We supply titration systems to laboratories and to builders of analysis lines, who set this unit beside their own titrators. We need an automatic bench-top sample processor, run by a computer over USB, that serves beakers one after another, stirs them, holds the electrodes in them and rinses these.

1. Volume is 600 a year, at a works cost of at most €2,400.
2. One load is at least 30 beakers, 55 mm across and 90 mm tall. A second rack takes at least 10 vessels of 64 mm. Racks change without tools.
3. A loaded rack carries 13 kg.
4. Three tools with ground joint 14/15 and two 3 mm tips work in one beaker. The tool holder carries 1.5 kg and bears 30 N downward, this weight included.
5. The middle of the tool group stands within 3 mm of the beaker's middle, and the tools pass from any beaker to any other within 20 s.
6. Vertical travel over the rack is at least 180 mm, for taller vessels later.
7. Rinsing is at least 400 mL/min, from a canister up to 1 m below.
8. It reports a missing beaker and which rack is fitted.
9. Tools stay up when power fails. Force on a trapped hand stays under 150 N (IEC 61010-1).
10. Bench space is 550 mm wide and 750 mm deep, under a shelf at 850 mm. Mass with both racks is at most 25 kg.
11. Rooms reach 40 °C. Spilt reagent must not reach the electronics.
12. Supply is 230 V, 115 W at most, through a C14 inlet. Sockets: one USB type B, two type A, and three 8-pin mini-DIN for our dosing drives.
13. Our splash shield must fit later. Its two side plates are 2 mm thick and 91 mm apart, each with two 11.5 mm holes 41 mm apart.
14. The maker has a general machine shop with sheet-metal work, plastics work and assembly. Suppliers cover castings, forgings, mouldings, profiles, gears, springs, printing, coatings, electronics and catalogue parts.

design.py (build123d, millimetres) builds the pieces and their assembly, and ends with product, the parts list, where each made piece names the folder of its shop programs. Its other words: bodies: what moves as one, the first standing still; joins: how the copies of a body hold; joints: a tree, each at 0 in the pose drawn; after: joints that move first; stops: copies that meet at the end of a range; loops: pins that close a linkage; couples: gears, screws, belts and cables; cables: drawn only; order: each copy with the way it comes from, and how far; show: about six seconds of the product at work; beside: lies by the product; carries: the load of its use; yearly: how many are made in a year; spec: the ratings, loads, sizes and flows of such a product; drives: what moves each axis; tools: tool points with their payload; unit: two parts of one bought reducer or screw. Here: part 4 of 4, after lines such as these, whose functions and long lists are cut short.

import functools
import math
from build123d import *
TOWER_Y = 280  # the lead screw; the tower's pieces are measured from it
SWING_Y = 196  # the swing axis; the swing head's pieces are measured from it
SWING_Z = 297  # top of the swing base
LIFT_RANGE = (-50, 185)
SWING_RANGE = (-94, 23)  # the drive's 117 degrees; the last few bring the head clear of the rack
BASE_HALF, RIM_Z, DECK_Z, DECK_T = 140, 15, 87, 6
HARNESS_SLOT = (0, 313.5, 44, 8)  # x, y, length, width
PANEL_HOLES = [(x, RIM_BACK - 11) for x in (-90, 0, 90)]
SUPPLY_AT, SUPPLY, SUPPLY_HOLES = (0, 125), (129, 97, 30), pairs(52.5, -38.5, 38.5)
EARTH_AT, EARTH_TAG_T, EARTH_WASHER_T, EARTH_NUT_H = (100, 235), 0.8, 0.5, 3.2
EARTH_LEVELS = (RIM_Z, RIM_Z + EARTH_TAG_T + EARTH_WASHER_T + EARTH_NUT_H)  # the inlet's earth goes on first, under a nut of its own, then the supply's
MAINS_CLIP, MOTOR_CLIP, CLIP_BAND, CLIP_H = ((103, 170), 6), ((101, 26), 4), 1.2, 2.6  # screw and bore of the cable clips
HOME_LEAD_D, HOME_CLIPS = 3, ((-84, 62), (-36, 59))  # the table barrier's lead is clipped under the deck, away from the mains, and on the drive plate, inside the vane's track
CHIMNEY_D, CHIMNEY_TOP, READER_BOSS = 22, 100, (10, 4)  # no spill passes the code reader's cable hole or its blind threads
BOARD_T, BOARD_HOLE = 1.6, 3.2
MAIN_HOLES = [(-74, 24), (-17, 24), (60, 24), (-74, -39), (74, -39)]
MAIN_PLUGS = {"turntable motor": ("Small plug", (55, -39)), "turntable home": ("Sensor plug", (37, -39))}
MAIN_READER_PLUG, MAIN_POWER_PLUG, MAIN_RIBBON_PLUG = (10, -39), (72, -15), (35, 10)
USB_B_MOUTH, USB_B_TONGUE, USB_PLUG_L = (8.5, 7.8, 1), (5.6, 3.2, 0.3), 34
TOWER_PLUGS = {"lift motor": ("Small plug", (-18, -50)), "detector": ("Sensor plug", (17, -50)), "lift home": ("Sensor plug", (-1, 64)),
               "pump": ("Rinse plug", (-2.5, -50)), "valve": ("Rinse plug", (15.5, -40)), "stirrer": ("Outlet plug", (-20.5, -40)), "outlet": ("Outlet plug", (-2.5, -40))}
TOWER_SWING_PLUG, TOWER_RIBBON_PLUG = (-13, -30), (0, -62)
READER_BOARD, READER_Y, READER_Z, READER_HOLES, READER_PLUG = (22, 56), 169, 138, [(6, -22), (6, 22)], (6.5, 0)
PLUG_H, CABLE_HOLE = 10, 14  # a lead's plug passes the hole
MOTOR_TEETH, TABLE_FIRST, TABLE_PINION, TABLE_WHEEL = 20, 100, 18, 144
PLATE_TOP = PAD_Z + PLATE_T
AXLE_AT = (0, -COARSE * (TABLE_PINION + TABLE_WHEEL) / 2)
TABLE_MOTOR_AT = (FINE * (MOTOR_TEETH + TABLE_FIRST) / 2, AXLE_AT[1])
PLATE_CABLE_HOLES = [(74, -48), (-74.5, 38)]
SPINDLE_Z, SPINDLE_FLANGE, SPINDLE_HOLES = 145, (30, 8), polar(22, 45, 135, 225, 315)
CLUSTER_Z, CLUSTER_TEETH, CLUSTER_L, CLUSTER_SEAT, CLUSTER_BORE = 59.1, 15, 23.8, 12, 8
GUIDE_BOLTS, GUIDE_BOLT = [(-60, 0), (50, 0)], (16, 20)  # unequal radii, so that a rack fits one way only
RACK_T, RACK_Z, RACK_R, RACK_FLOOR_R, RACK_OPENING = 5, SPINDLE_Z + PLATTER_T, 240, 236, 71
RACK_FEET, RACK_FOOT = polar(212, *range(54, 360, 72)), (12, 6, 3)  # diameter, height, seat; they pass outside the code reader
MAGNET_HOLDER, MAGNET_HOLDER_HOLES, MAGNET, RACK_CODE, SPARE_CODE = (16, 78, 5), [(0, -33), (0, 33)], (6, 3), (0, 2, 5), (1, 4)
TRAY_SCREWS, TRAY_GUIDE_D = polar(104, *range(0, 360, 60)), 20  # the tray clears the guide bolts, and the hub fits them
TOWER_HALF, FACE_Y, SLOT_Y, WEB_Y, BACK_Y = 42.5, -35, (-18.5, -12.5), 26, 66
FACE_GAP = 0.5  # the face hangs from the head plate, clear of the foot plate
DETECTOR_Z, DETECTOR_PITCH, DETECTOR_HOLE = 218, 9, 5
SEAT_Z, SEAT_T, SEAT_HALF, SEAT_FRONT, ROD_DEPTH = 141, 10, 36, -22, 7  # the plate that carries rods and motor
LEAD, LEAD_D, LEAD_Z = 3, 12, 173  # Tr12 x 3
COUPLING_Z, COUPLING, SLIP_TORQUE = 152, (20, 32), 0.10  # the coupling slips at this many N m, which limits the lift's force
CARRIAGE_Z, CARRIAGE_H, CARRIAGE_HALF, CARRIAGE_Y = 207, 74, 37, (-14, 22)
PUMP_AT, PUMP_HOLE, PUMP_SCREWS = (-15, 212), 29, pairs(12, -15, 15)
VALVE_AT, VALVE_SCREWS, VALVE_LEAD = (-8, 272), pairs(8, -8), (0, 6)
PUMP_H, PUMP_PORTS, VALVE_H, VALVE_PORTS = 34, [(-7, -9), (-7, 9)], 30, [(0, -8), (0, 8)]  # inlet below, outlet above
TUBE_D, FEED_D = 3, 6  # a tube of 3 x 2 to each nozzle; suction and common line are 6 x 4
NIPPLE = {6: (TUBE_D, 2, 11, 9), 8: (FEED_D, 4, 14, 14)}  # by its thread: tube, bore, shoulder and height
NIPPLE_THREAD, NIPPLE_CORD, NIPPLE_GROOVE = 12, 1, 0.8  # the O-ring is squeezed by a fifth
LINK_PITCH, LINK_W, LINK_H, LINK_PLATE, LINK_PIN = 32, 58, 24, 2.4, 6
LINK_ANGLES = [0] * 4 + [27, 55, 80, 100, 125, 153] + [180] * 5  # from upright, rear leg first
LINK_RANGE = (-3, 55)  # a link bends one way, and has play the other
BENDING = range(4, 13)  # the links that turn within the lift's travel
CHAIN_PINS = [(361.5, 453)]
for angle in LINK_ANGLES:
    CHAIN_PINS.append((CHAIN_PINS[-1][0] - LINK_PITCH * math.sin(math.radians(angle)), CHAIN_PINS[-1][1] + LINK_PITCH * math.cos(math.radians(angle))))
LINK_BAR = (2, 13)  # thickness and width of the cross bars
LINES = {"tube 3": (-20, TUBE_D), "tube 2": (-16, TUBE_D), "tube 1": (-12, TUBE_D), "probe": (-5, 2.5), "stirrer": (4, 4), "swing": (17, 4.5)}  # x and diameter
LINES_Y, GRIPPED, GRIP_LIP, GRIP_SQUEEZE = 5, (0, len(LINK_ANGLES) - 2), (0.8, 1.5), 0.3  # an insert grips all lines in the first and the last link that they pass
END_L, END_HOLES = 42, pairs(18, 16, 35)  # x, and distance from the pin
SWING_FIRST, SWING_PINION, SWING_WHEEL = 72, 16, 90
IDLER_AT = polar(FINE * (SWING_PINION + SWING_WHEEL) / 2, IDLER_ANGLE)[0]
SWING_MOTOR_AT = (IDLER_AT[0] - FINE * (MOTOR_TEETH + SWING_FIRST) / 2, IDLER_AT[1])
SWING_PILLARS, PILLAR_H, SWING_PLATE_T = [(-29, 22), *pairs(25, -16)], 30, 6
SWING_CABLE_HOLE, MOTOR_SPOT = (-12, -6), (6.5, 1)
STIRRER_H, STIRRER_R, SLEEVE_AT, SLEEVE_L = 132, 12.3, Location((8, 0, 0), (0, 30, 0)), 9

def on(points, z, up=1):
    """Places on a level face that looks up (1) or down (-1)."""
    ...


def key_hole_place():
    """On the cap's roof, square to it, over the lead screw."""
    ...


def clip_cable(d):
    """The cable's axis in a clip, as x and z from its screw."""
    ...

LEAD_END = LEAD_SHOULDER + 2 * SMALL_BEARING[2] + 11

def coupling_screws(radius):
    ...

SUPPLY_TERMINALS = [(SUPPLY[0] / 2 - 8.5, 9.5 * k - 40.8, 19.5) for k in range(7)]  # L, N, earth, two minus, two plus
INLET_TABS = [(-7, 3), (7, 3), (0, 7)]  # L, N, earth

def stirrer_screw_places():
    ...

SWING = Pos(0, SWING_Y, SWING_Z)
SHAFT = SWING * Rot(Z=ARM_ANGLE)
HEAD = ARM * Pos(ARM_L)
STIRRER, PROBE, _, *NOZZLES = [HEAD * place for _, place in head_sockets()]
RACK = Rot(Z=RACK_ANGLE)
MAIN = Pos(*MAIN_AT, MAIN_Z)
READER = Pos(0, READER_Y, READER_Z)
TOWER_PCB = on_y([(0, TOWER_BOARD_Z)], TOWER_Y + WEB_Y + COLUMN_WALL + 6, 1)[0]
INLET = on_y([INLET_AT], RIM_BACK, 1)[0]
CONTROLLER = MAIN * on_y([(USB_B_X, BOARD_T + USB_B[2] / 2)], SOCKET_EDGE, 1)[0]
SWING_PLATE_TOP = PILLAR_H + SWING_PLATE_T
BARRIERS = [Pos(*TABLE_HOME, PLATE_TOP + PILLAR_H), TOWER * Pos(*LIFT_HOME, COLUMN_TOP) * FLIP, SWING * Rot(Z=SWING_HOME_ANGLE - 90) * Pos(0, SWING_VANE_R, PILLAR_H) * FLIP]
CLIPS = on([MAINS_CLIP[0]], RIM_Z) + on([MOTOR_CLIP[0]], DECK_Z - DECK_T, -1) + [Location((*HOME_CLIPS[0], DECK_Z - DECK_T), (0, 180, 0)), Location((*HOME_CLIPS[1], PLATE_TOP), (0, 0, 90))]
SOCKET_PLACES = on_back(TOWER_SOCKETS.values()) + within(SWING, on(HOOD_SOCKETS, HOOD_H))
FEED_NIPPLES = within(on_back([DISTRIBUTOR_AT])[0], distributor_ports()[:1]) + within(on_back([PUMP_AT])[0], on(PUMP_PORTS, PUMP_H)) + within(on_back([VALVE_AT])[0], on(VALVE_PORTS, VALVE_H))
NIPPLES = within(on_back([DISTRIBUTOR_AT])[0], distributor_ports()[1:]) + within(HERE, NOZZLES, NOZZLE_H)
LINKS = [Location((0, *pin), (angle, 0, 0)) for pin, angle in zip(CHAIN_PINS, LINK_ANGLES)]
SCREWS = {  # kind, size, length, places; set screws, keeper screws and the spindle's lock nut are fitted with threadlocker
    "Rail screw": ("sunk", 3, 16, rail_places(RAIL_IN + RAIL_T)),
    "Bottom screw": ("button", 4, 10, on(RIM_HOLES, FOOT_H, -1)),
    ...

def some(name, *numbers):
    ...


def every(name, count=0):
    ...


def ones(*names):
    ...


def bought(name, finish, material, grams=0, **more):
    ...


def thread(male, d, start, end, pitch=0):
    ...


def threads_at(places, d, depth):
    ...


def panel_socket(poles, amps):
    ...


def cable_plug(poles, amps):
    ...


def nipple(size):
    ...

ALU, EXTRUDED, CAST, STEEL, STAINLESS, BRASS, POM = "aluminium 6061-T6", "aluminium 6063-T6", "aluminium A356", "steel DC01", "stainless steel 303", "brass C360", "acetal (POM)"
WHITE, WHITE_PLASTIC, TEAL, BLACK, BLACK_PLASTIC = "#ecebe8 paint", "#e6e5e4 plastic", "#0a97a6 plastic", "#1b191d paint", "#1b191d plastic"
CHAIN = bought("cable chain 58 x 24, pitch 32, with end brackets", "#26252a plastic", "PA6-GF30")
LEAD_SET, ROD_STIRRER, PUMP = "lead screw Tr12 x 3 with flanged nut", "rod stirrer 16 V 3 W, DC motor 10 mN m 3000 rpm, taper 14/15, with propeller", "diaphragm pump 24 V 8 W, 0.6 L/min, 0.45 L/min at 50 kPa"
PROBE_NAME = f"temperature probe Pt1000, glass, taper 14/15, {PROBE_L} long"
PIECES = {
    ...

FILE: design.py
    "Coupling": bought(f"slip coupling {COUPLING[0]} x {COUPLING[1]} with flexible hub, bores 5 and 8, set to {SLIP_TORQUE} N m +-5%", "aluminium", "aluminium 7075-T6", threads=threads_at(coupling_screws(COUPLING[0] / 2), 4, 6)),
    "Lead screw": bought(LEAD_SET, "stainless steel", STAINLESS, threads=[thread(True, 8, (0, 0, LEAD_END - 12), (0, 0, LEAD_END))]), "Lead nut": bought(LEAD_SET, "grey plastic", POM),
    "Pump drive": bought(PUMP, BLACK_PLASTIC, "PA6", 130, threads=threads_at(on(PUMP_SCREWS, 0, -1), 3, 8)),
    "Pump head": bought(PUMP, WHITE_PLASTIC, "PP", 30, threads=threads_at(on(PUMP_PORTS, PUMP_H), 8, NIPPLE_THREAD + 2)),
    "Valve": bought("solenoid valve 24 V 3 W, 2/2, normally closed, seat 3 mm, PTFE", BLACK_PLASTIC, "PP", 60, threads=threads_at(on(VALVE_SCREWS, 0, -1), 3, 8) + threads_at(on(VALVE_PORTS, VALVE_H), 8, NIPPLE_THREAD + 2)),
    "Tube nipple": nipple(6), "Feed nipple": nipple(8), "Nipple seal": {"bought": "ORING 7x1", "material": "rubber EPDM"}, "Feed seal": {"bought": "ORING 9x1", "material": "rubber EPDM"},
    "Outlet socket": panel_socket(3, 3), "Stirrer socket": panel_socket(4, 3), "Panel socket": panel_socket(8, 1.5), "Sensor socket": panel_socket(5, 3),
    "Stirrer plug": cable_plug(4, 3), "Cable plug": cable_plug(8, 1.5),
    "Socket nut": bought("panel nut M10 x 0.75", "nickel", BRASS, threads=[thread(False, 10, (0, 0, 0), (0, 0, 2.5), 0.75)]),
    "Chain fixed end": CHAIN, "Chain link": CHAIN, "Chain moving end": CHAIN, "Chain grip": bought("strain relief insert, snap-in, 48 x 20, for lines of 2 to 5 mm", "#26252a plastic", "TPE"),
    "Stirrer": bought(ROD_STIRRER, WHITE_PLASTIC, "PP", 110, threads=threads_at(stirrer_screw_places(), 3, 4)), "Stirrer sleeve": bought(ROD_STIRRER, BLACK_PLASTIC, "PVC"), "Propeller": bought(ROD_STIRRER, WHITE_PLASTIC, "PP", 8),
    "Stirrer screw": bought(ROD_STIRRER, "blackened steel", "stainless steel 304", threads=[thread(True, 3, (0, 0, -0.2), (0, 0, -3.2))]),
    "Probe": bought(PROBE_NAME, "clear", "glass"), "Probe grip": bought(PROBE_NAME, BLACK_PLASTIC, "PVC"),
}

BODIES = {
    "frame": ones("Chassis"),
    "turntable": ones("Spindle", "Inner spacer", "Lock nut", "Spindle key", "Table wheel", "Table wheel washer", "Table lock washer", "Table wheel screw", "Platter", "Vane", "Rack floor", "Rack top", "Rack handle",
                      "Fixing knob", "Fixing screw", "Magnet holder") + every("Spindle bearing inner", 2) + every("Platter screw") + every("Guide bolt", 2) + every("Guide bolt screw") + some("Vane screw", 1, 2)
    + every("Rack post", 6) + every("Rack top screw", 6) + every("Rack floor screw") + every("Rack foot", len(RACK_FEET)) + every("Rack foot screw") + every("Magnet holder screw") + every("Code magnet", len(RACK_CODE)),
    "table idler": ones("Table pinion", "Table first wheel") + every("Axle bush", 2),
    "table rotor": ones("Table motor shaft", "Motor pinion", "Pinion screw"),
    "lift rotor": ones("Lift motor shaft", "Coupling", "Lead screw", "Screw nut") + every("Screw bearing inner", 2) + every("Coupling screw"),
    "lift": ones("Carriage", "Lead nut", "Left cheek", "Right cheek", "Cross bar", "Chain holder", "Chain spacer", "Chain moving end", "Swing base", "Swing outer spacer", "Stop pin", "Swing plate", "Swing motor", "Swing cover")
    + every("Guide bush", 4) + every("Lead nut screw") + every("Cheek screw") + every("Cross bar screw") + every("Swing base screw") + every("Moving end screw") + every("Swing bearing outer", 2)
    + every("Pinion bush", 2) + every("Swing plate screw") + every("Swing motor screw") + every("Swing cover screw") + some("Pillar", 3, 4, 5) + some("Keeper washer", 6, 7) + some("Keeper screw", 6, 7)
    + some("Vane", 2) + some("Vane screw", 3, 4) + some("Light barrier", 3) + some("Barrier screw", 5, 6) + some("Panel socket", 2) + ones("Sensor socket") + some("Socket nut", 4, 5) + some("Cable plug", 2) + some("Cable bush", 7)
    + every("Holder screw") + every("Cheek dowel", 4) + every("Base dowel", 2) + some("Chain grip", 2) + some("Chain link", *range(BENDING[-1] + 2, len(LINKS) + 1)),
    "swing": ones("Swing shaft", "Swing key", "Swing wheel", "Swing wheel washer", "Swing lock washer", "Swing wheel screw", "Arm", "Titration head", "Head screw", "Stirrer", "Stirrer sleeve", "Probe", "Probe grip")
    + ones("Swing inner spacer") + every("Stirrer screw", 2) + every("Swing bearing inner", 2) + some("Vane", 3) + some("Vane screw", 5, 6) + every("Arm screw") + every("Nozzle", 3)
    + some("Tube nipple", 4, 5, 6) + some("Nipple seal", 4, 5, 6),
    "swing idler": ones("Swing pinion", "Swing first wheel"),
    "swing rotor": ones("Swing motor shaft") + some("Motor pinion", 2) + some("Pinion screw", 2),
    "propeller": ones("Propeller"),
    **{f"link {k + 1}": some("Chain link", k + 1) for k in BENDING},
}


def link_body(k):
    return f"link {k + 1}" if k in BENDING else "frame" if k < BENDING[0] else "lift"


def hinge(name, parent, at, axis=(0, 0, 1), **more):
    return {"name": name, "type": "hinge", "on": parent, "moves": name, "at": list(at), "axis": list(axis), **more}


def put(copies, way, travel=40):
    return {"put": copies if isinstance(copies, list) else [copies], "from": list(way), "travel": travel}


def driven(name, *numbers):
    """The steps that drive these screws, one for each direction."""
    _, _, length, places = SCREWS[name]
    ways = {}
    for n in numbers or range(1, len(places) + 1):
        ways.setdefault(tuple(round(v, 4) + 0 for v in places[n - 1].z_axis.direction), []).append(f"{name}-{n}")
    return [put(names, way, length + 10) for way, names in ways.items()]


def group(name, first, *steps):
    return {"group": name, "steps": [{"put": first if isinstance(first, list) else [first]}, *steps]}


def bearing(name, n):
    return [f"{name} bearing inner-{n}", f"{name} bearing outer-{n}"]


ABOVE, BELOW, FRONT, BEHIND, LEFT, RIGHT = (0, 0, 1), (0, 0, -1), (0, -1, 0), (0, 1, 0), (-1, 0, 0), (1, 0, 0)
ON_MAIN_BOARD = every("Bus socket", 3) + every("USB socket", 2) + ones("Controller socket", "Power plug", "Wide plug", "Ribbon plug", "Small plug", "Sensor plug")
ON_TOWER_BOARD = ["Small plug-2", "Wide plug-2", "Ribbon plug-2"] + some("Sensor plug", 2, 3) + every("Rinse plug", 2) + every("Outlet plug", 2)
ORDER = [
    group("cluster", "Table pinion-1", put("Table first wheel-1", ABOVE), put("Axle bush-1", ABOVE), put("Axle bush-2", BELOW)),
    group("table drive", "Drive plate-1", put("Axle-1", BELOW), put("Axle washer-1", ABOVE), put("Axle nut-1", ABOVE),
          put(some("Cable bush", 1, 2), ABOVE), put("Spindle housing-1", ABOVE), *driven("Housing screw"), put(bearing("Spindle", 1), ABOVE, 70), put("Outer spacer-1", ABOVE, 60),
          put("Inner spacer-1", ABOVE, 60), put(bearing("Spindle", 2), ABOVE), put(some("Keeper washer", 1, 2, 3), ABOVE), *driven("Keeper screw", 1, 2, 3), put("Spindle-1", ABOVE, 100),
          put("Lock nut-1", BELOW), put("Spindle key-1", RACK.x_axis.direction, 10), put(ones("Table motor", "Table motor shaft"), ABOVE, 60), *driven("Table motor screw"),
          put("Motor pinion-1", BELOW), *driven("Pinion screw", 1), put("@cluster", BELOW), put("Keeper washer-8", BELOW), *driven("Keeper screw", 8), put("Table wheel-1", BELOW),
          put("Table wheel washer-1", BELOW), put("Table lock washer-1", BELOW), *driven("Table wheel screw"), put(some("Pillar", 1, 2), ABOVE), put("Light barrier-1", ABOVE), *driven("Barrier screw", 1, 2),
          put("Home clip-2", ABOVE), *driven("Clip screw", 3)),
    group("lift drive", "Rod seat-1", put(some("Column dowel", 5, 6), BEHIND), put(ones("Lift motor", "Lift motor shaft"), BELOW), *driven("Lift motor screw"), put("Coupling-1", ABOVE), *driven("Coupling screw", 1), put(every("Guide rod", 2), ABOVE),
          put(every("Lower buffer", 2), ABOVE, 360)),
    group("carriage", "Carriage-1", put(some("Guide bush", 1, 2), ABOVE), put(some("Guide bush", 3, 4), BELOW), put(ones("Lead nut", "Lead screw"), ABOVE, 150), *driven("Lead nut screw"),
          put("Vane-2", ABOVE), *driven("Vane screw", 3, 4), put(every("Cheek dowel", 4), FRONT)),
    group("head", "Head plate-1", put("Light barrier-2", BELOW), *driven("Barrier screw", 3, 4)),
    group("face", "Tower face-1", put("Beaker detector-1", BEHIND), *driven("Detector screw")),
    group("tower board", "Tower board-1", put(ON_TOWER_BOARD, BEHIND)),
    group("back", "Tower back-1", put(some("Chain nut", 1, 2, 3, 4), FRONT), put(some("Back nut", 1, 2), RIGHT, 10), put(some("Back nut", 3, 4), LEFT, 10),
          put(ones("Pump drive", "Pump head"), BEHIND), put(ones("Valve", "Distributor"), BEHIND), *driven("Pump screw"), put("Feed seal-1", RIGHT, 10), put("Feed nipple-1", RIGHT, 20),
          put(some("Nipple seal", 1, 2, 3), ABOVE), put(some("Tube nipple", 1, 2, 3), ABOVE), put(some("Feed seal", 2, 3, 4, 5), BEHIND), put(some("Feed nipple", 2, 3, 4, 5), BEHIND),
          put(ones("Outlet socket", "Stirrer socket", "Panel socket"), BEHIND), put(some("Socket nut", 1, 2, 3), FRONT)),
    group("tower", "Column-1", put(some("Column dowel", 1, 2), BELOW), put(some("Column dowel", 3, 4), ABOVE), put(some("Cable bush", 3, 4, 5), FRONT),
          put("@lift drive", FRONT, 80), *driven("Rod seat screw"), put("Foot plate-1", BELOW), *driven("Column foot screw"), put("@carriage", ABOVE, 340),
          put(every("Buffer", 2), ABOVE), put("@head", ABOVE), *driven("Column head screw"), put(bearing("Screw", 1), ABOVE), put(bearing("Screw", 2), ABOVE),
          put(some("Keeper washer", 4, 5), ABOVE), *driven("Keeper screw", 4, 5), put("Screw nut-1", ABOVE), *driven("Coupling screw", 2), put(ones("Left cheek", "Right cheek"), FRONT), *driven("Cheek screw"),
          {"put": ["@face"], "path": [[0, 0, -FACE_GAP / 2], [0, -60, 0]]}, *driven("Face head screw"), *driven("Face foot screw"),
          put(every("Board standoff", 4), BEHIND, 60), put("@tower board", BEHIND, 50), *driven("Tower board screw"),
          put("@back", BEHIND), *driven("Back screw"), put("Tower cap-1", ABOVE, 60), *driven("Cap screw"), put("Key plug-1", key_hole_place().z_axis.direction, 10), put(some("Shield boss", 1, 2), LEFT), put(some("Shield boss", 3, 4), RIGHT),
          *driven("Shield screw"), put("Shield knob-1", LEFT), put("Shield knob-2", RIGHT)),
    group("reader", "Reader board-1", put("Wide plug-3", BELOW)),
    group("platter", "Platter-1", put(every("Guide bolt", 2), ABOVE), *driven("Guide bolt screw"), put("Vane-1", BELOW), *driven("Vane screw", 1, 2)),
    group("main board", "Main board-1", put(ON_MAIN_BOARD, ABOVE)),
    group("panel", "Rear panel-1", put(every("Panel nut", len(PANEL_HOLES)), ABOVE)),
    group("bottom", "Bottom plate-1", put(every("Foot nut", 2), ABOVE), put(every("Clinch standoff", len(MAIN_HOLES)) + ones("Earth stud", "Clip stud"), BELOW),
          put("Mains clip-1", ABOVE), put("Clip nut-1", ABOVE), put(ones("Power supply", "Terminal cover"), ABOVE),
          *driven("Supply screw"), *[put(f"Earth {part}-{n}", ABOVE) for n in (1, 2) for part in ("tag", "washer", "nut")], put("@panel", ABOVE), *driven("Panel screw"), put("@main board", FRONT, 20),
          *driven("Main board screw"), put("Mains inlet-1", BEHIND), put(some("Foot", 3, 4), BELOW), *driven("Rear foot screw")),
    group("swing wheel", "Swing wheel-1", put("Vane-3", ABOVE), *driven("Vane screw", 5, 6)),
    group("idler", "Swing pinion-1", put("Swing first wheel-1", ABOVE)),
    group("swing motor", "Swing plate-1", put("Cable bush-7", ABOVE), put("Pinion bush-2", BELOW), put(ones("Swing motor", "Swing motor shaft"), ABOVE), *driven("Swing motor screw"), put("Motor pinion-2", BELOW),
          *driven("Pinion screw", 2), put("Light barrier-3", BELOW), *driven("Barrier screw", 5, 6)),
    group("hood", "Swing cover-1", put(["Panel socket-2", "Sensor socket-1"], ABOVE), put(some("Socket nut", 4, 5), BELOW, 80)),
    group("swing head", "Swing base-1", put("Stop pin-1", BELOW), put(every("Base dowel", 2), BEHIND), put(bearing("Swing", 1), ABOVE), put("Swing outer spacer-1", ABOVE), put("Swing inner spacer-1", ABOVE),
          put(bearing("Swing", 2), ABOVE), put(some("Keeper washer", 6, 7), ABOVE),
          *driven("Keeper screw", 6, 7), put("Pinion bush-1", ABOVE), put("Swing shaft-1", BELOW), put("Swing key-1", SHAFT.x_axis.direction, 6), put("@swing wheel", ABOVE),
          put("Swing wheel washer-1", ABOVE), put("Swing lock washer-1", ABOVE), *driven("Swing wheel screw"), put("@idler", ABOVE), put(some("Pillar", 3, 4, 5), ABOVE), put("@swing motor", ABOVE), *driven("Swing plate screw"),
          put("@hood", ABOVE, 90), *driven("Swing cover screw"), put("Cross bar-1", BEHIND), *driven("Swing base screw"), put("Chain holder-1", BEHIND), *driven("Holder screw")),
    *[group(f"nozzle {n}", f"Nozzle-{n}", put(f"Nipple seal-{n + 3}", place.z_axis.direction, 10), put(f"Tube nipple-{n + 3}", place.z_axis.direction, 20)) for n, place in enumerate(NOZZLES, 1)],
    group("arm", "Arm-1", put("Titration head-1", ABOVE), *driven("Head screw"), *[put(f"@nozzle {n}", place.z_axis.direction) for n, place in enumerate(NOZZLES, 1)]),
    group("magnets", "Magnet holder-1", put(every("Code magnet", len(RACK_CODE)), ABOVE)),
    group("rack", "Rack floor-1", put(every("Rack post", 6) + ["Rack handle-1"], ABOVE), *driven("Rack floor screw"), put("Rack top-1", ABOVE), *driven("Rack top screw", *range(1, 7)),
          put("@magnets", BELOW), *driven("Magnet holder screw"), put(every("Rack foot", len(RACK_FEET)), BELOW), *driven("Rack foot screw")),
    group("knob", "Fixing knob-1", put("Fixing screw-1", BELOW)),
    group("spare rack", "Spare hub-1", put(every("Hub stud", 4), BELOW), put("Spare tray-1", BELOW), *driven("Tray screw"), put(every("Tray nut", len(TRAY_SCREWS)), ABOVE, 50),
          put(some("Rack post", 7, 8, 9) + ["Spare handle-1"], ABOVE, 50), put("Spare top-1", ABOVE), *driven("Rack top screw", 7, 8, 9), put(every("Spare magnet", len(SPARE_CODE)), BELOW)),
    {"put": ["Chassis-1"]}, put(ones("Motor clip", "Home clip"), BELOW, 90), *driven("Clip screw", 1, 2),
    put(every("Deck dowel", 4), ABOVE), put("@table drive", ABOVE, 80), *driven("Drive plate screw"), put("@tower", ABOVE), *driven("Tower bolt"),
    put("Cover seal-1", FRONT), put("Front cover-1", FRONT), put("Rail-1", ABOVE, 70), *driven("Rail screw"), put(every("Reader standoff", 2) + ["Cable bush-6"], ABOVE), put("@reader", ABOVE), *driven("Reader board screw"),
    put("Reader housing-1", ABOVE, 70), *driven("Reader housing screw"), put("@platter", ABOVE, 60), *driven("Platter screw"), put("@bottom", BELOW, 90), *driven("Bottom screw"),
    put(some("Foot", 1, 2), BELOW), *driven("Front foot screw"), put("@swing head", FRONT), *driven("Cross bar screw"),
    put("Chain fixed end-1", BEHIND), *driven("Fixed end screw"), put("Chain spacer-1", ABOVE, 90), put("Chain moving end-1", ABOVE, 90), *driven("Moving end screw"),
    *[{"put": [link], "in_place": "opened"} for link in every("Chain link", len(LINKS))],  # the chain comes whole and snaps on its two ends
    put("Chain grip-1", BELOW, 16), put("Chain grip-2", BELOW, 16),
    put(ones("Stirrer plug", "Cable plug"), BEHIND), put("Cable plug-2", ABOVE, 10), put("@arm", BELOW, 30), *driven("Arm screw"),
    {"put": ["@rack"], "path": [[0, 0, GUIDE_BOLT[1] + RACK_FOOT[1] + 2], [0, -2 * RACK_R, 0]]}, put("@knob", ABOVE, 90), put(ones("Probe", "Probe grip"), PROBE.z_axis.direction, 110),
    put(ones("Stirrer", "Stirrer sleeve", "Propeller") + every("Stirrer screw", 2), STIRRER.z_axis.direction, 120), put(ones("Mains connector", "Controller plug"), BEHIND), put("@spare rack", ABOVE),
]


def cable(d, finish, *runs):
    """Each run is a body with its points; a point may be followed by the cable's direction there."""
    return {"d": d, "finish": finish, "through": [[body, *(list(v) for v in (point if len(point) == 2 else [point]))] for body, *points in runs for point in points]}


def at(frame, *point):
    return tuple((frame * Pos(*point)).position)


def plug(frame, point):
    return at(frame, *point, BOARD_T + PLUG_H)


def clipped(n, d, dx=0, dz=0):
    x, z = clip_cable(d)
    return at(CLIPS[n], x + dx, 0, z + dz), FRONT


def through_clip(n, way):
    return [(tuple(Vector(clipped(n, HOME_LEAD_D)[0]) + Vector(way) * end), way) for end in (-5, 5)]

def chained(line, finish, before, *runs):
    """A line that comes up behind the tower, passes the chain and its two grips, and runs on to the head."""
    x, d = LINES[line]
    links = [(link_body(k), (at(link, x, LINES_Y, LINK_PITCH / 2), link.z_axis.direction)) for k, link in enumerate(LINKS[:-1])]
    leaving = at(LINKS[GRIPPED[1]], x, LINES_Y, (LINK_PITCH + LINK_BAR[1]) / 2), BELOW
    return cable(d, finish, ("frame", *before, ((x, CHAIN_PINS[0][0] + LINES_Y, 430), ABOVE)), *links, ("lift", leaving), *runs)


def tube(n, on_lift, on_swing):
    return chained(f"tube {n}", "#a6e6e4 plastic", [(NIPPLE_ENDS[n - 1], ABOVE)], ("lift", *on_lift), ("swing", *on_swing, (NIPPLE_ENDS[n + 2], -NOZZLES[n - 1].z_axis.direction)))


def wire(finish, *points, d=2.4, body="frame"):
    return cable(d, finish + " plastic", (body, *points))


SUPPLY_SCREWS = [at(Pos(*SUPPLY_AT, RIM_Z), *terminal) for terminal in SUPPLY_TERMINALS]
INLET_ENDS = [at(INLET, *tab, -32) for tab in INLET_TABS]
SOCKET_ENDS = [at(place, 0, 0, -12) for place in SOCKET_PLACES]
NIPPLE_ENDS = [at(place, 0, 0, NIPPLE[6][3]) for place in NIPPLES]
FEED_ENDS = [at(place, 0, 0, NIPPLE[8][3]) for place in FEED_NIPPLES]
PLUG_ENDS = [at(place, 0, 0, 30) for place in SOCKET_PLACES]
MAIN_ENDS = {name: plug(MAIN, point) for name, (_, point) in MAIN_PLUGS.items()}
TOWER_ENDS = {name: plug(TOWER_PCB, point) for name, (_, point) in TOWER_PLUGS.items()}
SLEEVE = STIRRER * Pos(Z=STIRRER_H) * SLEEVE_AT

product = {
    "name": "Robotic USB sample processor with one tower, pump and swing head",
    "yearly": 600,
    "pieces": PIECES,
    "bodies": BODIES,
    "joins": [
        *[[copy, "Bottom plate-1", "press"] for copy in every("Foot nut", 2) + every("Clinch standoff", len(MAIN_HOLES)) + ones("Earth stud", "Clip stud")],
        *[[copy, "Tower back-1", "press"] for copy in every("Back nut", 4) + every("Chain nut", len(END_HOLES))],
        *[[copy, "Rear panel-1", "press"] for copy in every("Panel nut", len(PANEL_HOLES))],
        *[[copy, f"{plate}-1", "press"] for copy, plate in zip(every("Column dowel", 6), ["Column"] * 4 + ["Rod seat"] * 2)],
        *[[copy, "Carriage-1", "press"] for copy in every("Cheek dowel", 4)], *[[copy, "Swing base-1", "press"] for copy in every("Base dowel", 2)],
        *[[copy, "Chassis-1", "press"] for copy in every("Deck dowel", 4)], *[[copy, "Spare hub-1", "press"] for copy in every("Hub stud", 4)],
        *[[copy, "Spare tray-1", "glue"] for copy in every("Spare magnet", len(SPARE_CODE))], ["Cover seal-1", "Chassis-1", "glue"],
        *[[copy, "Main board-1", "solder"] for copy in ON_MAIN_BOARD], *[[copy, "Tower board-1", "solder"] for copy in ON_TOWER_BOARD],
        *[[copy, f"{wall}-1", "press"] for copy, wall in zip(every("Cable bush", 7), ["Drive plate"] * 2 + ["Column"] * 3 + ["Chassis", "Swing plate"])],
        ["Wide plug-3", "Reader board-1", "solder"], ["Mains inlet-1", "Rear panel-1", "snap"], ["Mains connector-1", "Mains inlet-1", "press"], ["Controller plug-1", "Controller socket-1", "press"],
        ["Table first wheel-1", "Table pinion-1", "press"], ["Swing first wheel-1", "Swing pinion-1", "press"], ["Fixing screw-1", "Fixing knob-1", "press"],
        ["Key plug-1", "Tower cap-1", "press"], ["Axle-1", "Drive plate-1", "press"], ["Stop pin-1", "Swing base-1", "press"], *[[f"Chain grip-{n}", f"Chain link-{k + 1}", "snap"] for n, k in enumerate(GRIPPED, 1)],
        *[[copy, "Table pinion-1", "press"] for copy in every("Axle bush", 2)], *[[copy, "Carriage-1", "press"] for copy in every("Guide bush", 4)],
        ["Pinion bush-1", "Swing base-1", "press"], ["Pinion bush-2", "Swing plate-1", "press"], *[[copy, "Rod seat-1", "press"] for copy in every("Guide rod", 2)],
        *[[f"{name}-{n}", f"Guide rod-{n}", "press"] for name in ("Lower buffer", "Buffer") for n in (1, 2)],
        *[[f"Chain link-{k}", f"Chain link-{k + 1}", "linked"] for k in range(1, len(LINKS)) if link_body(k - 1) == link_body(k)],
        *[[copy, "Titration head-1", "press"] for copy in ones("Stirrer", "Probe") + every("Nozzle", len(NOZZLES))],  # wedged in their tapers and drawn out by hand
    ],
    "joints": [
        hinge("turntable", "frame", (0, 0, SPINDLE_Z), after={"lift": 80}),
        {"name": "lift", "type": "slide", "on": "frame", "moves": "lift", "at": [0, TOWER_Y, CARRIAGE_Z], "axis": [0, 0, 1], "range": list(LIFT_RANGE),
         "after": {"swing": SWING_RANGE[1]}},
        hinge("swing", "lift", (0, SWING_Y, SWING_Z), range=list(SWING_RANGE), after={"lift": 80}),
        hinge("propeller", "swing", STIRRER.position, STIRRER.z_axis.direction),
        hinge("table idler", "frame", (*AXLE_AT, CLUSTER_Z)), hinge("table rotor", "frame", (*TABLE_MOTOR_AT, PLATE_TOP)), hinge("lift rotor", "frame", (0, TOWER_Y, SEAT_Z)),
        hinge("swing idler", "lift", at(SWING, *IDLER_AT, 0)), hinge("swing rotor", "lift", at(SWING, *SWING_MOTOR_AT, SWING_PLATE_TOP)),
        *[hinge(link_body(k), link_body(k - 1), (0, *CHAIN_PINS[k]), RIGHT, range=[end - LINK_ANGLES[k] + LINK_ANGLES[k - 1] for end in LINK_RANGE], limp=True) for k in BENDING],
    ],
    "loops": [{"between": [link_body(BENDING[-1]), "lift"], "at": [0, *CHAIN_PINS[BENDING[-1] + 1]], "axis": list(RIGHT)}],
    "stops": [{"joint": "lift", "at": LIFT_RANGE[0], "between": ["Carriage-1", "Lower buffer-1"]}, {"joint": "lift", "at": LIFT_RANGE[1], "between": ["Carriage-1", "Buffer-1"]}],
    "couples": [  # the gears are greased; the table wheel's teeth are hard anodised
        {"follows": "table idler", "drive": "turntable", "ratio": -TABLE_WHEEL / TABLE_PINION, "between": ["Table pinion-1", "Table wheel-1"]},
        {"follows": "table rotor", "drive": "table idler", "ratio": -TABLE_FIRST / MOTOR_TEETH, "between": ["Motor pinion-1", "Table first wheel-1"]},
        {"follows": "lift rotor", "drive": "lift", "ratio": -360 / LEAD, "between": ["Lead screw-1", "Lead nut-1"], "unit": True},
        {"follows": "swing idler", "drive": "swing", "ratio": -SWING_WHEEL / SWING_PINION, "between": ["Swing pinion-1", "Swing wheel-1"]},
        {"follows": "swing rotor", "drive": "swing idler", "ratio": -SWING_FIRST / MOTOR_TEETH, "between": ["Motor pinion-2", "Swing first wheel-1"]},
    ],
    "drives": [  # peak: half the holding torque at the r.m.s. of the driver's sine, through gears of 0.8; on the lift, the coupling's slip torque through the screw's 0.3
        {"joint": "turntable", "by": ones("Table motor", "Table motor shaft"), "rated": 2, "peak": 3.1, "speed": 20, "brake": False},
        {"joint": "lift", "by": ones("Lift motor", "Lift motor shaft"), "rated": 60, "peak": 63, "speed": 25, "brake": False},
        {"joint": "swing", "by": ones("Swing motor", "Swing motor shaft"), "rated": 1, "peak": 1.4, "speed": 55, "brake": False},
        {"joint": "propeller", "by": ones("Stirrer", "Propeller"), "rated": 0.01, "peak": 0.02, "speed": 18000, "brake": False},
    ],
    "tools": [{"on": "Titration head-1", "at": list(HEAD.position), "payload_kg": 1.5}, {"on": "Rack floor-1", "at": [0, 0, RACK_Z + RACK_T], "payload_kg": 13}],
    # Rails. Mains 100 to 240 V, 115 W: inlet with its 2 A fuse to the supply; earth to the stud and on to the supply.
    #   24 V 4.5 A: supply to main board (two cores), through a 3 A fuse and five cores of the ribbon to the tower board.
    #   5 V: a converter on each board (2 A and 0.5 A), for processor, hub, sensors and the drivers' logic.   16 V 1.5 A: converter on the tower board, for stirrer and outlet.
    # Table motor, 1.4 A at the sine's crest: driver A1 of the main board, lead through the drive plate.   Table barrier and code reader: inputs of the processor, a lead each.
    # Lift motor, 1.4 A at the crest: driver A1 of the tower board, lead through the column's web.   Lift barrier, beaker detector and the drivers' fault line: by the ribbon to the processor.
    # Swing motor, 1.1 A at the crest, and swing barrier: driver A2 of the tower board, 8-pin socket on the tower's back, lead through the chain.
    # An arm's beaker sensor, 5 V 30 mA, open collector: 5-pin socket on the swing cover, branched from the swing barrier's three cores. Over the rack the barrier leaves their input free.
    # Stirrer 0.2 A (4-pin socket, lead through the chain), outlet 0.8 A (3-pin socket), pump 0.35 A and valve 0.13 A: a switch each on the tower board, behind fuses of 0.5, 1 and 0.75 A.
    # The probe's lead runs through the chain to the titrator, which stands apart. There is no brake, encoder, fan or stop button.
    # One line enables the three drivers and the four switches: a stop, a reset or the processor's watchdog lets it go, and all are off.
    # The leads to the main board, to the tower's back and under the swing cover lie in loops, so that each cover is held 100 away while they are plugged.
    # Water: from a canister that stands apart into the pump's lower nipple, on through valve and distributor to three nozzles, 450 mL/min in nine jets of 4.2 m/s.
    #   Jets 0.16 bar, branches 0.08, valve 0.02, suction and common line 0.04 and a metre of height 0.1: the pump works against 0.4 bar.
    # Between the chain's last grip and the head, each line has the length for the whole swing.
    "cables": [
        wire("brown", (INLET_ENDS[0], FRONT), (90, 240, 42), clipped(0, MAINS_CLIP[1], 1.2, -0.7), (96, 112, 28), (84, 86, 34), (SUPPLY_SCREWS[0], LEFT)),
        wire("blue", (INLET_ENDS[1], FRONT), (83, 240, 38), clipped(0, MAINS_CLIP[1], -1.2, -0.7), (88, 118, 28), (78, 95, 34), (SUPPLY_SCREWS[1], LEFT)),
        wire("#9acd32", (INLET_ENDS[2], FRONT), (100, 274, 45), (100, 270, 26), ((EARTH_AT[0], EARTH_AT[1] + 17, RIM_Z + 2), FRONT)),
        wire("#9acd32", ((EARTH_AT[0], EARTH_AT[1] - 17, EARTH_LEVELS[1] + 2), FRONT), clipped(0, MAINS_CLIP[1], 0, 1.4), (83, 124, 31), (74, 105, 35), (SUPPLY_SCREWS[2], LEFT)),
        wire("black", (SUPPLY_SCREWS[4], RIGHT), ((66, *SUPPLY_SCREWS[4][1:]), RIGHT), ((81, 138, 41), BEHIND), (72, 215, 50), (46, 252, 50), (at(MAIN, MAIN_POWER_PLUG[0] + 2, MAIN_POWER_PLUG[1], BOARD_T + PLUG_H), BELOW)),
        wire("red", (SUPPLY_SCREWS[6], RIGHT), ((63, *SUPPLY_SCREWS[6][1:]), RIGHT), ((75, 154, 38), BEHIND), (66, 215, 50), (41, 250, 50), (at(MAIN, MAIN_POWER_PLUG[0] - 2, MAIN_POWER_PLUG[1], BOARD_T + PLUG_H), BELOW)),
        wire("grey", (MAIN_ENDS["turntable motor"], ABOVE), (26, 217, 55), (60, 205, 58), (102, 198, 57), (110, 160, 54), (82, 128, 54), (88, 85, 60), clipped(1, MOTOR_CLIP[1]), (86, -12, 70), (78, -40, 68),
             ((*PLATE_CABLE_HOLES[0], 82), ABOVE), ((*PLATE_CABLE_HOLES[0], 100), ABOVE), (71, -59, 119), ((TABLE_MOTOR_AT[0] + 25, TABLE_MOTOR_AT[1], PLATE_TOP + 28.5), LEFT), d=4),
        wire("grey", (MAIN_ENDS["turntable home"], ABOVE), (0, 216, 50), (-24, 194, 44), (-70, 188, 38), (-100, 160, 36), (-100, 122, 42), (-80, 96, 66), *through_clip(2, FRONT),
             ((*PLATE_CABLE_HOLES[1], PLATE_TOP - 2), ABOVE), ((-62, 43, 104), (1, 0.4, 0)), *through_clip(3, RIGHT), (-12, 53, 105), (-2, 63, 121), (at(BARRIERS[0], 0, -6.5, 3), BEHIND), d=HOME_LEAD_D),
        wire("grey", (plug(MAIN, MAIN_READER_PLUG), ABOVE), (-42, 217, 53), (-88, 205, 52), (-104, 172, 54), (-80, 142, 56), (-34, 152, 56), ((0, READER_Y, 80), ABOVE),
             ((0, READER_Y, CHIMNEY_TOP + 3), ABOVE), (at(READER, *READER_PLUG, -PLUG_H), ABOVE), d=3.5),
        wire("light grey", (plug(MAIN, MAIN_RIBBON_PLUG), ABOVE), *[((0, y, 46 + 8 * k), way) for k, way in enumerate((FRONT, BEHIND) * 2) for y in (272, 250)[::round(-way[1])]],
             ((*HARNESS_SLOT[:2], 78), ABOVE), ((*HARNESS_SLOT[:2], 290), ABOVE), (0, 334, 320), (plug(TOWER_PCB, TOWER_RIBBON_PLUG), FRONT), d=1),
        wire("grey", (TOWER_ENDS["lift motor"], BEHIND), (17, 338, 330), (14, 324, 290), (22, 329, 145), ((24, 316, 120), FRONT), ((24, 304, 120), FRONT), (33, 290, 113), ((25, TOWER_Y, SEAT_Z - 34.5), LEFT), d=4),
        wire("grey", (TOWER_ENDS["detector"], BEHIND), (-20, 338, 330), (-33, 332, 290), (-33, 332, 180), (-24, 328, 138), ((-23, 315, 120), FRONT), ((-23, 304, 120), FRONT), (-27, 290, 120), (-31, 262, 122), ((-31, 253, 138), ABOVE),
             ((-31, 253, 151), ABOVE), (-22, 261, 163), (-7, 259, 168), ((0, 251.5, 184), ABOVE), ((0, 251.5, DETECTOR_Z - 15), ABOVE)),
        wire("grey", (TOWER_ENDS["lift home"], BEHIND), (0, 335, 468), ((0, 322, 474), FRONT), ((0, 305, 474), FRONT), (10, 300, 476), (at(BARRIERS[1], -3.5, -4.5, 8), RIGHT)),
        wire("grey", (TOWER_ENDS["pump"], BEHIND), (1, 339, 332), (4, 335, 280), (5, 332, 175), (-5, 329, 156), (-15, 326, 175), ((PUMP_AT[0], 326, PUMP_AT[1] - PUMP_HOLE / 2 + 0.5), ABOVE), d=4),
        wire("grey", (TOWER_ENDS["valve"], BEHIND), (-19, 339, 342), (-26, 336, 300), (-29, 330, 255), (-18, 326, 236), (-7, 325, 255), (-8, 331, 273), ((VALVE_AT[0], TOWER_Y + BACK_Y, VALVE_AT[1] + VALVE_LEAD[1]), BEHIND), d=4),
        wire("grey", (TOWER_ENDS["outlet"], BEHIND), (6, 340, 342), (9, 338, 290), (10, 337, 200), (19, 331, 180), (27, 323, 200), (25, 321, 236), (SOCKET_ENDS[0], BEHIND), d=4),
        wire("grey", (TOWER_ENDS["stirrer"], BEHIND), (26, 339, 343), (34, 334, 310), (34, 333, 232), (25, 329, 212), (16, 320, 232), (20, 320, 262), (SOCKET_ENDS[1], BEHIND), d=4),
        wire("grey", (plug(TOWER_PCB, TOWER_SWING_PLUG), BEHIND), (12, 338, 378), (6, 338, 410), (18, 337, 428), (31, 337, 410), (30, 332, 345), (25, 321, 314), (SOCKET_ENDS[2], BEHIND), d=4),
        wire("grey", (SOCKET_ENDS[3], BELOW), (-16, 185, 345), (-5, 171, 340), (14, 172, 340), (25, 188, 343), (28, 205, 352), (25, 216, 360),
             (at(SWING, SWING_MOTOR_AT[0] + 21.5, SWING_MOTOR_AT[1], SWING_PLATE_TOP + 28.5), LEFT), d=4, body="lift"),
        wire("grey", (SOCKET_ENDS[3], BELOW), (-21, 184, 352), (-12, 170, 353), (8, 168, 356), (21, 180, 356), (12, 192, 352), (-4, 191, 349), (at(SWING, *SWING_CABLE_HOLE, SWING_PLATE_TOP + 2), BELOW),
             (at(SWING, *SWING_CABLE_HOLE, PILLAR_H), BELOW), (-10, 185, 320), (at(BARRIERS[2], 3.5, 4.5, 9), RIGHT), d=2, body="lift"),
        wire("grey", (SOCKET_ENDS[3], BELOW), ((-8, 192, 352), RIGHT), (SOCKET_ENDS[4], ABOVE), d=2, body="lift"),
        chained("swing", "#3a3a3e rubber", [(PLUG_ENDS[2], BEHIND), (23, 394, 322), (19, 376, 385)], ("lift", (14, 213, 446), (3, 212, 429), (-12, 198, 418), (PLUG_ENDS[3], BELOW))),
        chained("stirrer", "#8e9094 rubber", [(PLUG_ENDS[1], BEHIND), (17, 402, 305), (8, 380, 380)], ("lift", ((4, 195, 445), FRONT), (7, 176, 444), (21, 162, 437)),
                ("swing", (42, 164, 432), (58, 179, 432), (72, 188, 428), (at(SLEEVE, 0, 0, SLEEVE_L), -SLEEVE.z_axis.direction))),
        chained("probe", "#2c2c30 rubber", [(262, -10, 1.3), (268, 48, 1.3), (280, 125, 1.3), (300, 188, 1.3), (335, 198, 1.3), (340, 145, 1.3), (327, 84, 1.3), (305, 48, 1.3), (281, 60, 1.3), (290, 132, 1.3),
                                            (340, 180, 5), (392, 178, 1.3), (375, 142, 2), (315, 135, 8), (280, 185, 8), (220, 330, 3), (90, 450, 8), (22, 450, 150), (4, 436, 295), (-3, 386, 385)],
                ("lift", (-4, 207, 449), (2, 195, 437), (24, 190, 420)), ("swing", (64, 178, 409), (104, 172, 387), (126, 171, 347), (at(PROBE, 0, 0, 18), -PROBE.z_axis.direction))),
        tube(3, [(-21, 206, 450), (-28, 178, 416), (-18, 155, 381), (13, 146, 358)], [(68, 150, 343), (117, 152, 339), (164, 154, 349), (187, 162, 359), (192, 180, 363), (174, 188, 362), (142, 182, 351), (113, 174, 336)]),
        tube(2, [(-16, 207, 449), (-11, 185, 431), (10, 180, 413)], [(54, 176, 406), (86, 171, 397), (98, 169, 381), (87, 177, 358), (92, 200, 339), (106, 211, 322)]),
        tube(1, [(-11, 206, 449), (-8, 180, 412), (6, 160, 378)], [(41, 156, 353), (82, 160, 337), (122, 172, 329), (145, 183, 319)]),
        wire("#a6e6e4", (FEED_ENDS[2], BEHIND), *[(VALVE_AT[0], y, z) for y, z in ((408, 227), (414, 242), (407, 258))], (FEED_ENDS[3], FRONT), d=FEED_D),
        wire("#a6e6e4", (FEED_ENDS[4], BEHIND), (1, 412, 284), (26, 421, 296), (52, 407, 315), (61, 381, 331), (52, 361, 339), (FEED_ENDS[0], LEFT), d=FEED_D),
        wire("#dcdcde", (at(CONTROLLER, 0, 0, USB_PLUG_L), BEHIND), (-18, 382, 30), (-85, 372, 30), (-128, 350, 35), (-141, 350, 54), (-128, 353, 72), (-90, 392, 66), (-40, 480, 24), (20, 590, 2.3), (70, 700, 2.3), d=4.5),
        wire("#8e9094", (at(INLET, 0, 5, 55), BEHIND), (70, 480, 56), (-4, 641, 50), (-20, 781, 30), (-71, 880, 10), (-194, 876, 3.3), d=6.5),
    ],
    "order": ORDER,
    "beside": ones("Spare tray"),  # it lies on the bench, and carries the rest of the spare rack
    "show": [
        {"move": {"propeller": 1440}, "seconds": 0.6, "steady": True}, {"move": {"lift": 150}, "seconds": 1.2}, {"move": {"turntable": 89, "swing": -39.5}, "seconds": 1.5},
        {"move": {"lift": -10}, "seconds": 1.1}, {"move": {"propeller": 2880}, "seconds": 0.6, "steady": True}, {"move": {"lift": 100}, "seconds": 0.9},
        {"move": {"turntable": 144, "swing": 0}, "seconds": 1.1}, {"move": {"lift": 0}, "seconds": 0.8},
    ],
    "carries": [{"on": ["Rack floor-1"], "newtons": 130}],
    # Mass: 15 kg for the instrument, and an estimate of 1.5 kg for swing head and arm and 3.5 kg for the two racks.
    "spec": {"grams": 20000, "volts": 230, "watts": 115, "loads": [{"on": "Titration head-1", "newtons": 30, "way": list(BELOW)}],
             "flows": [{"of": "water", "bar": 0.5, "in": list(at(FEED_NIPPLES[0], 0, 0, 13)), "out": list(at(place, 0, 0, 8)), "bore": 1.8} for place in NIPPLES[:3]]},
}
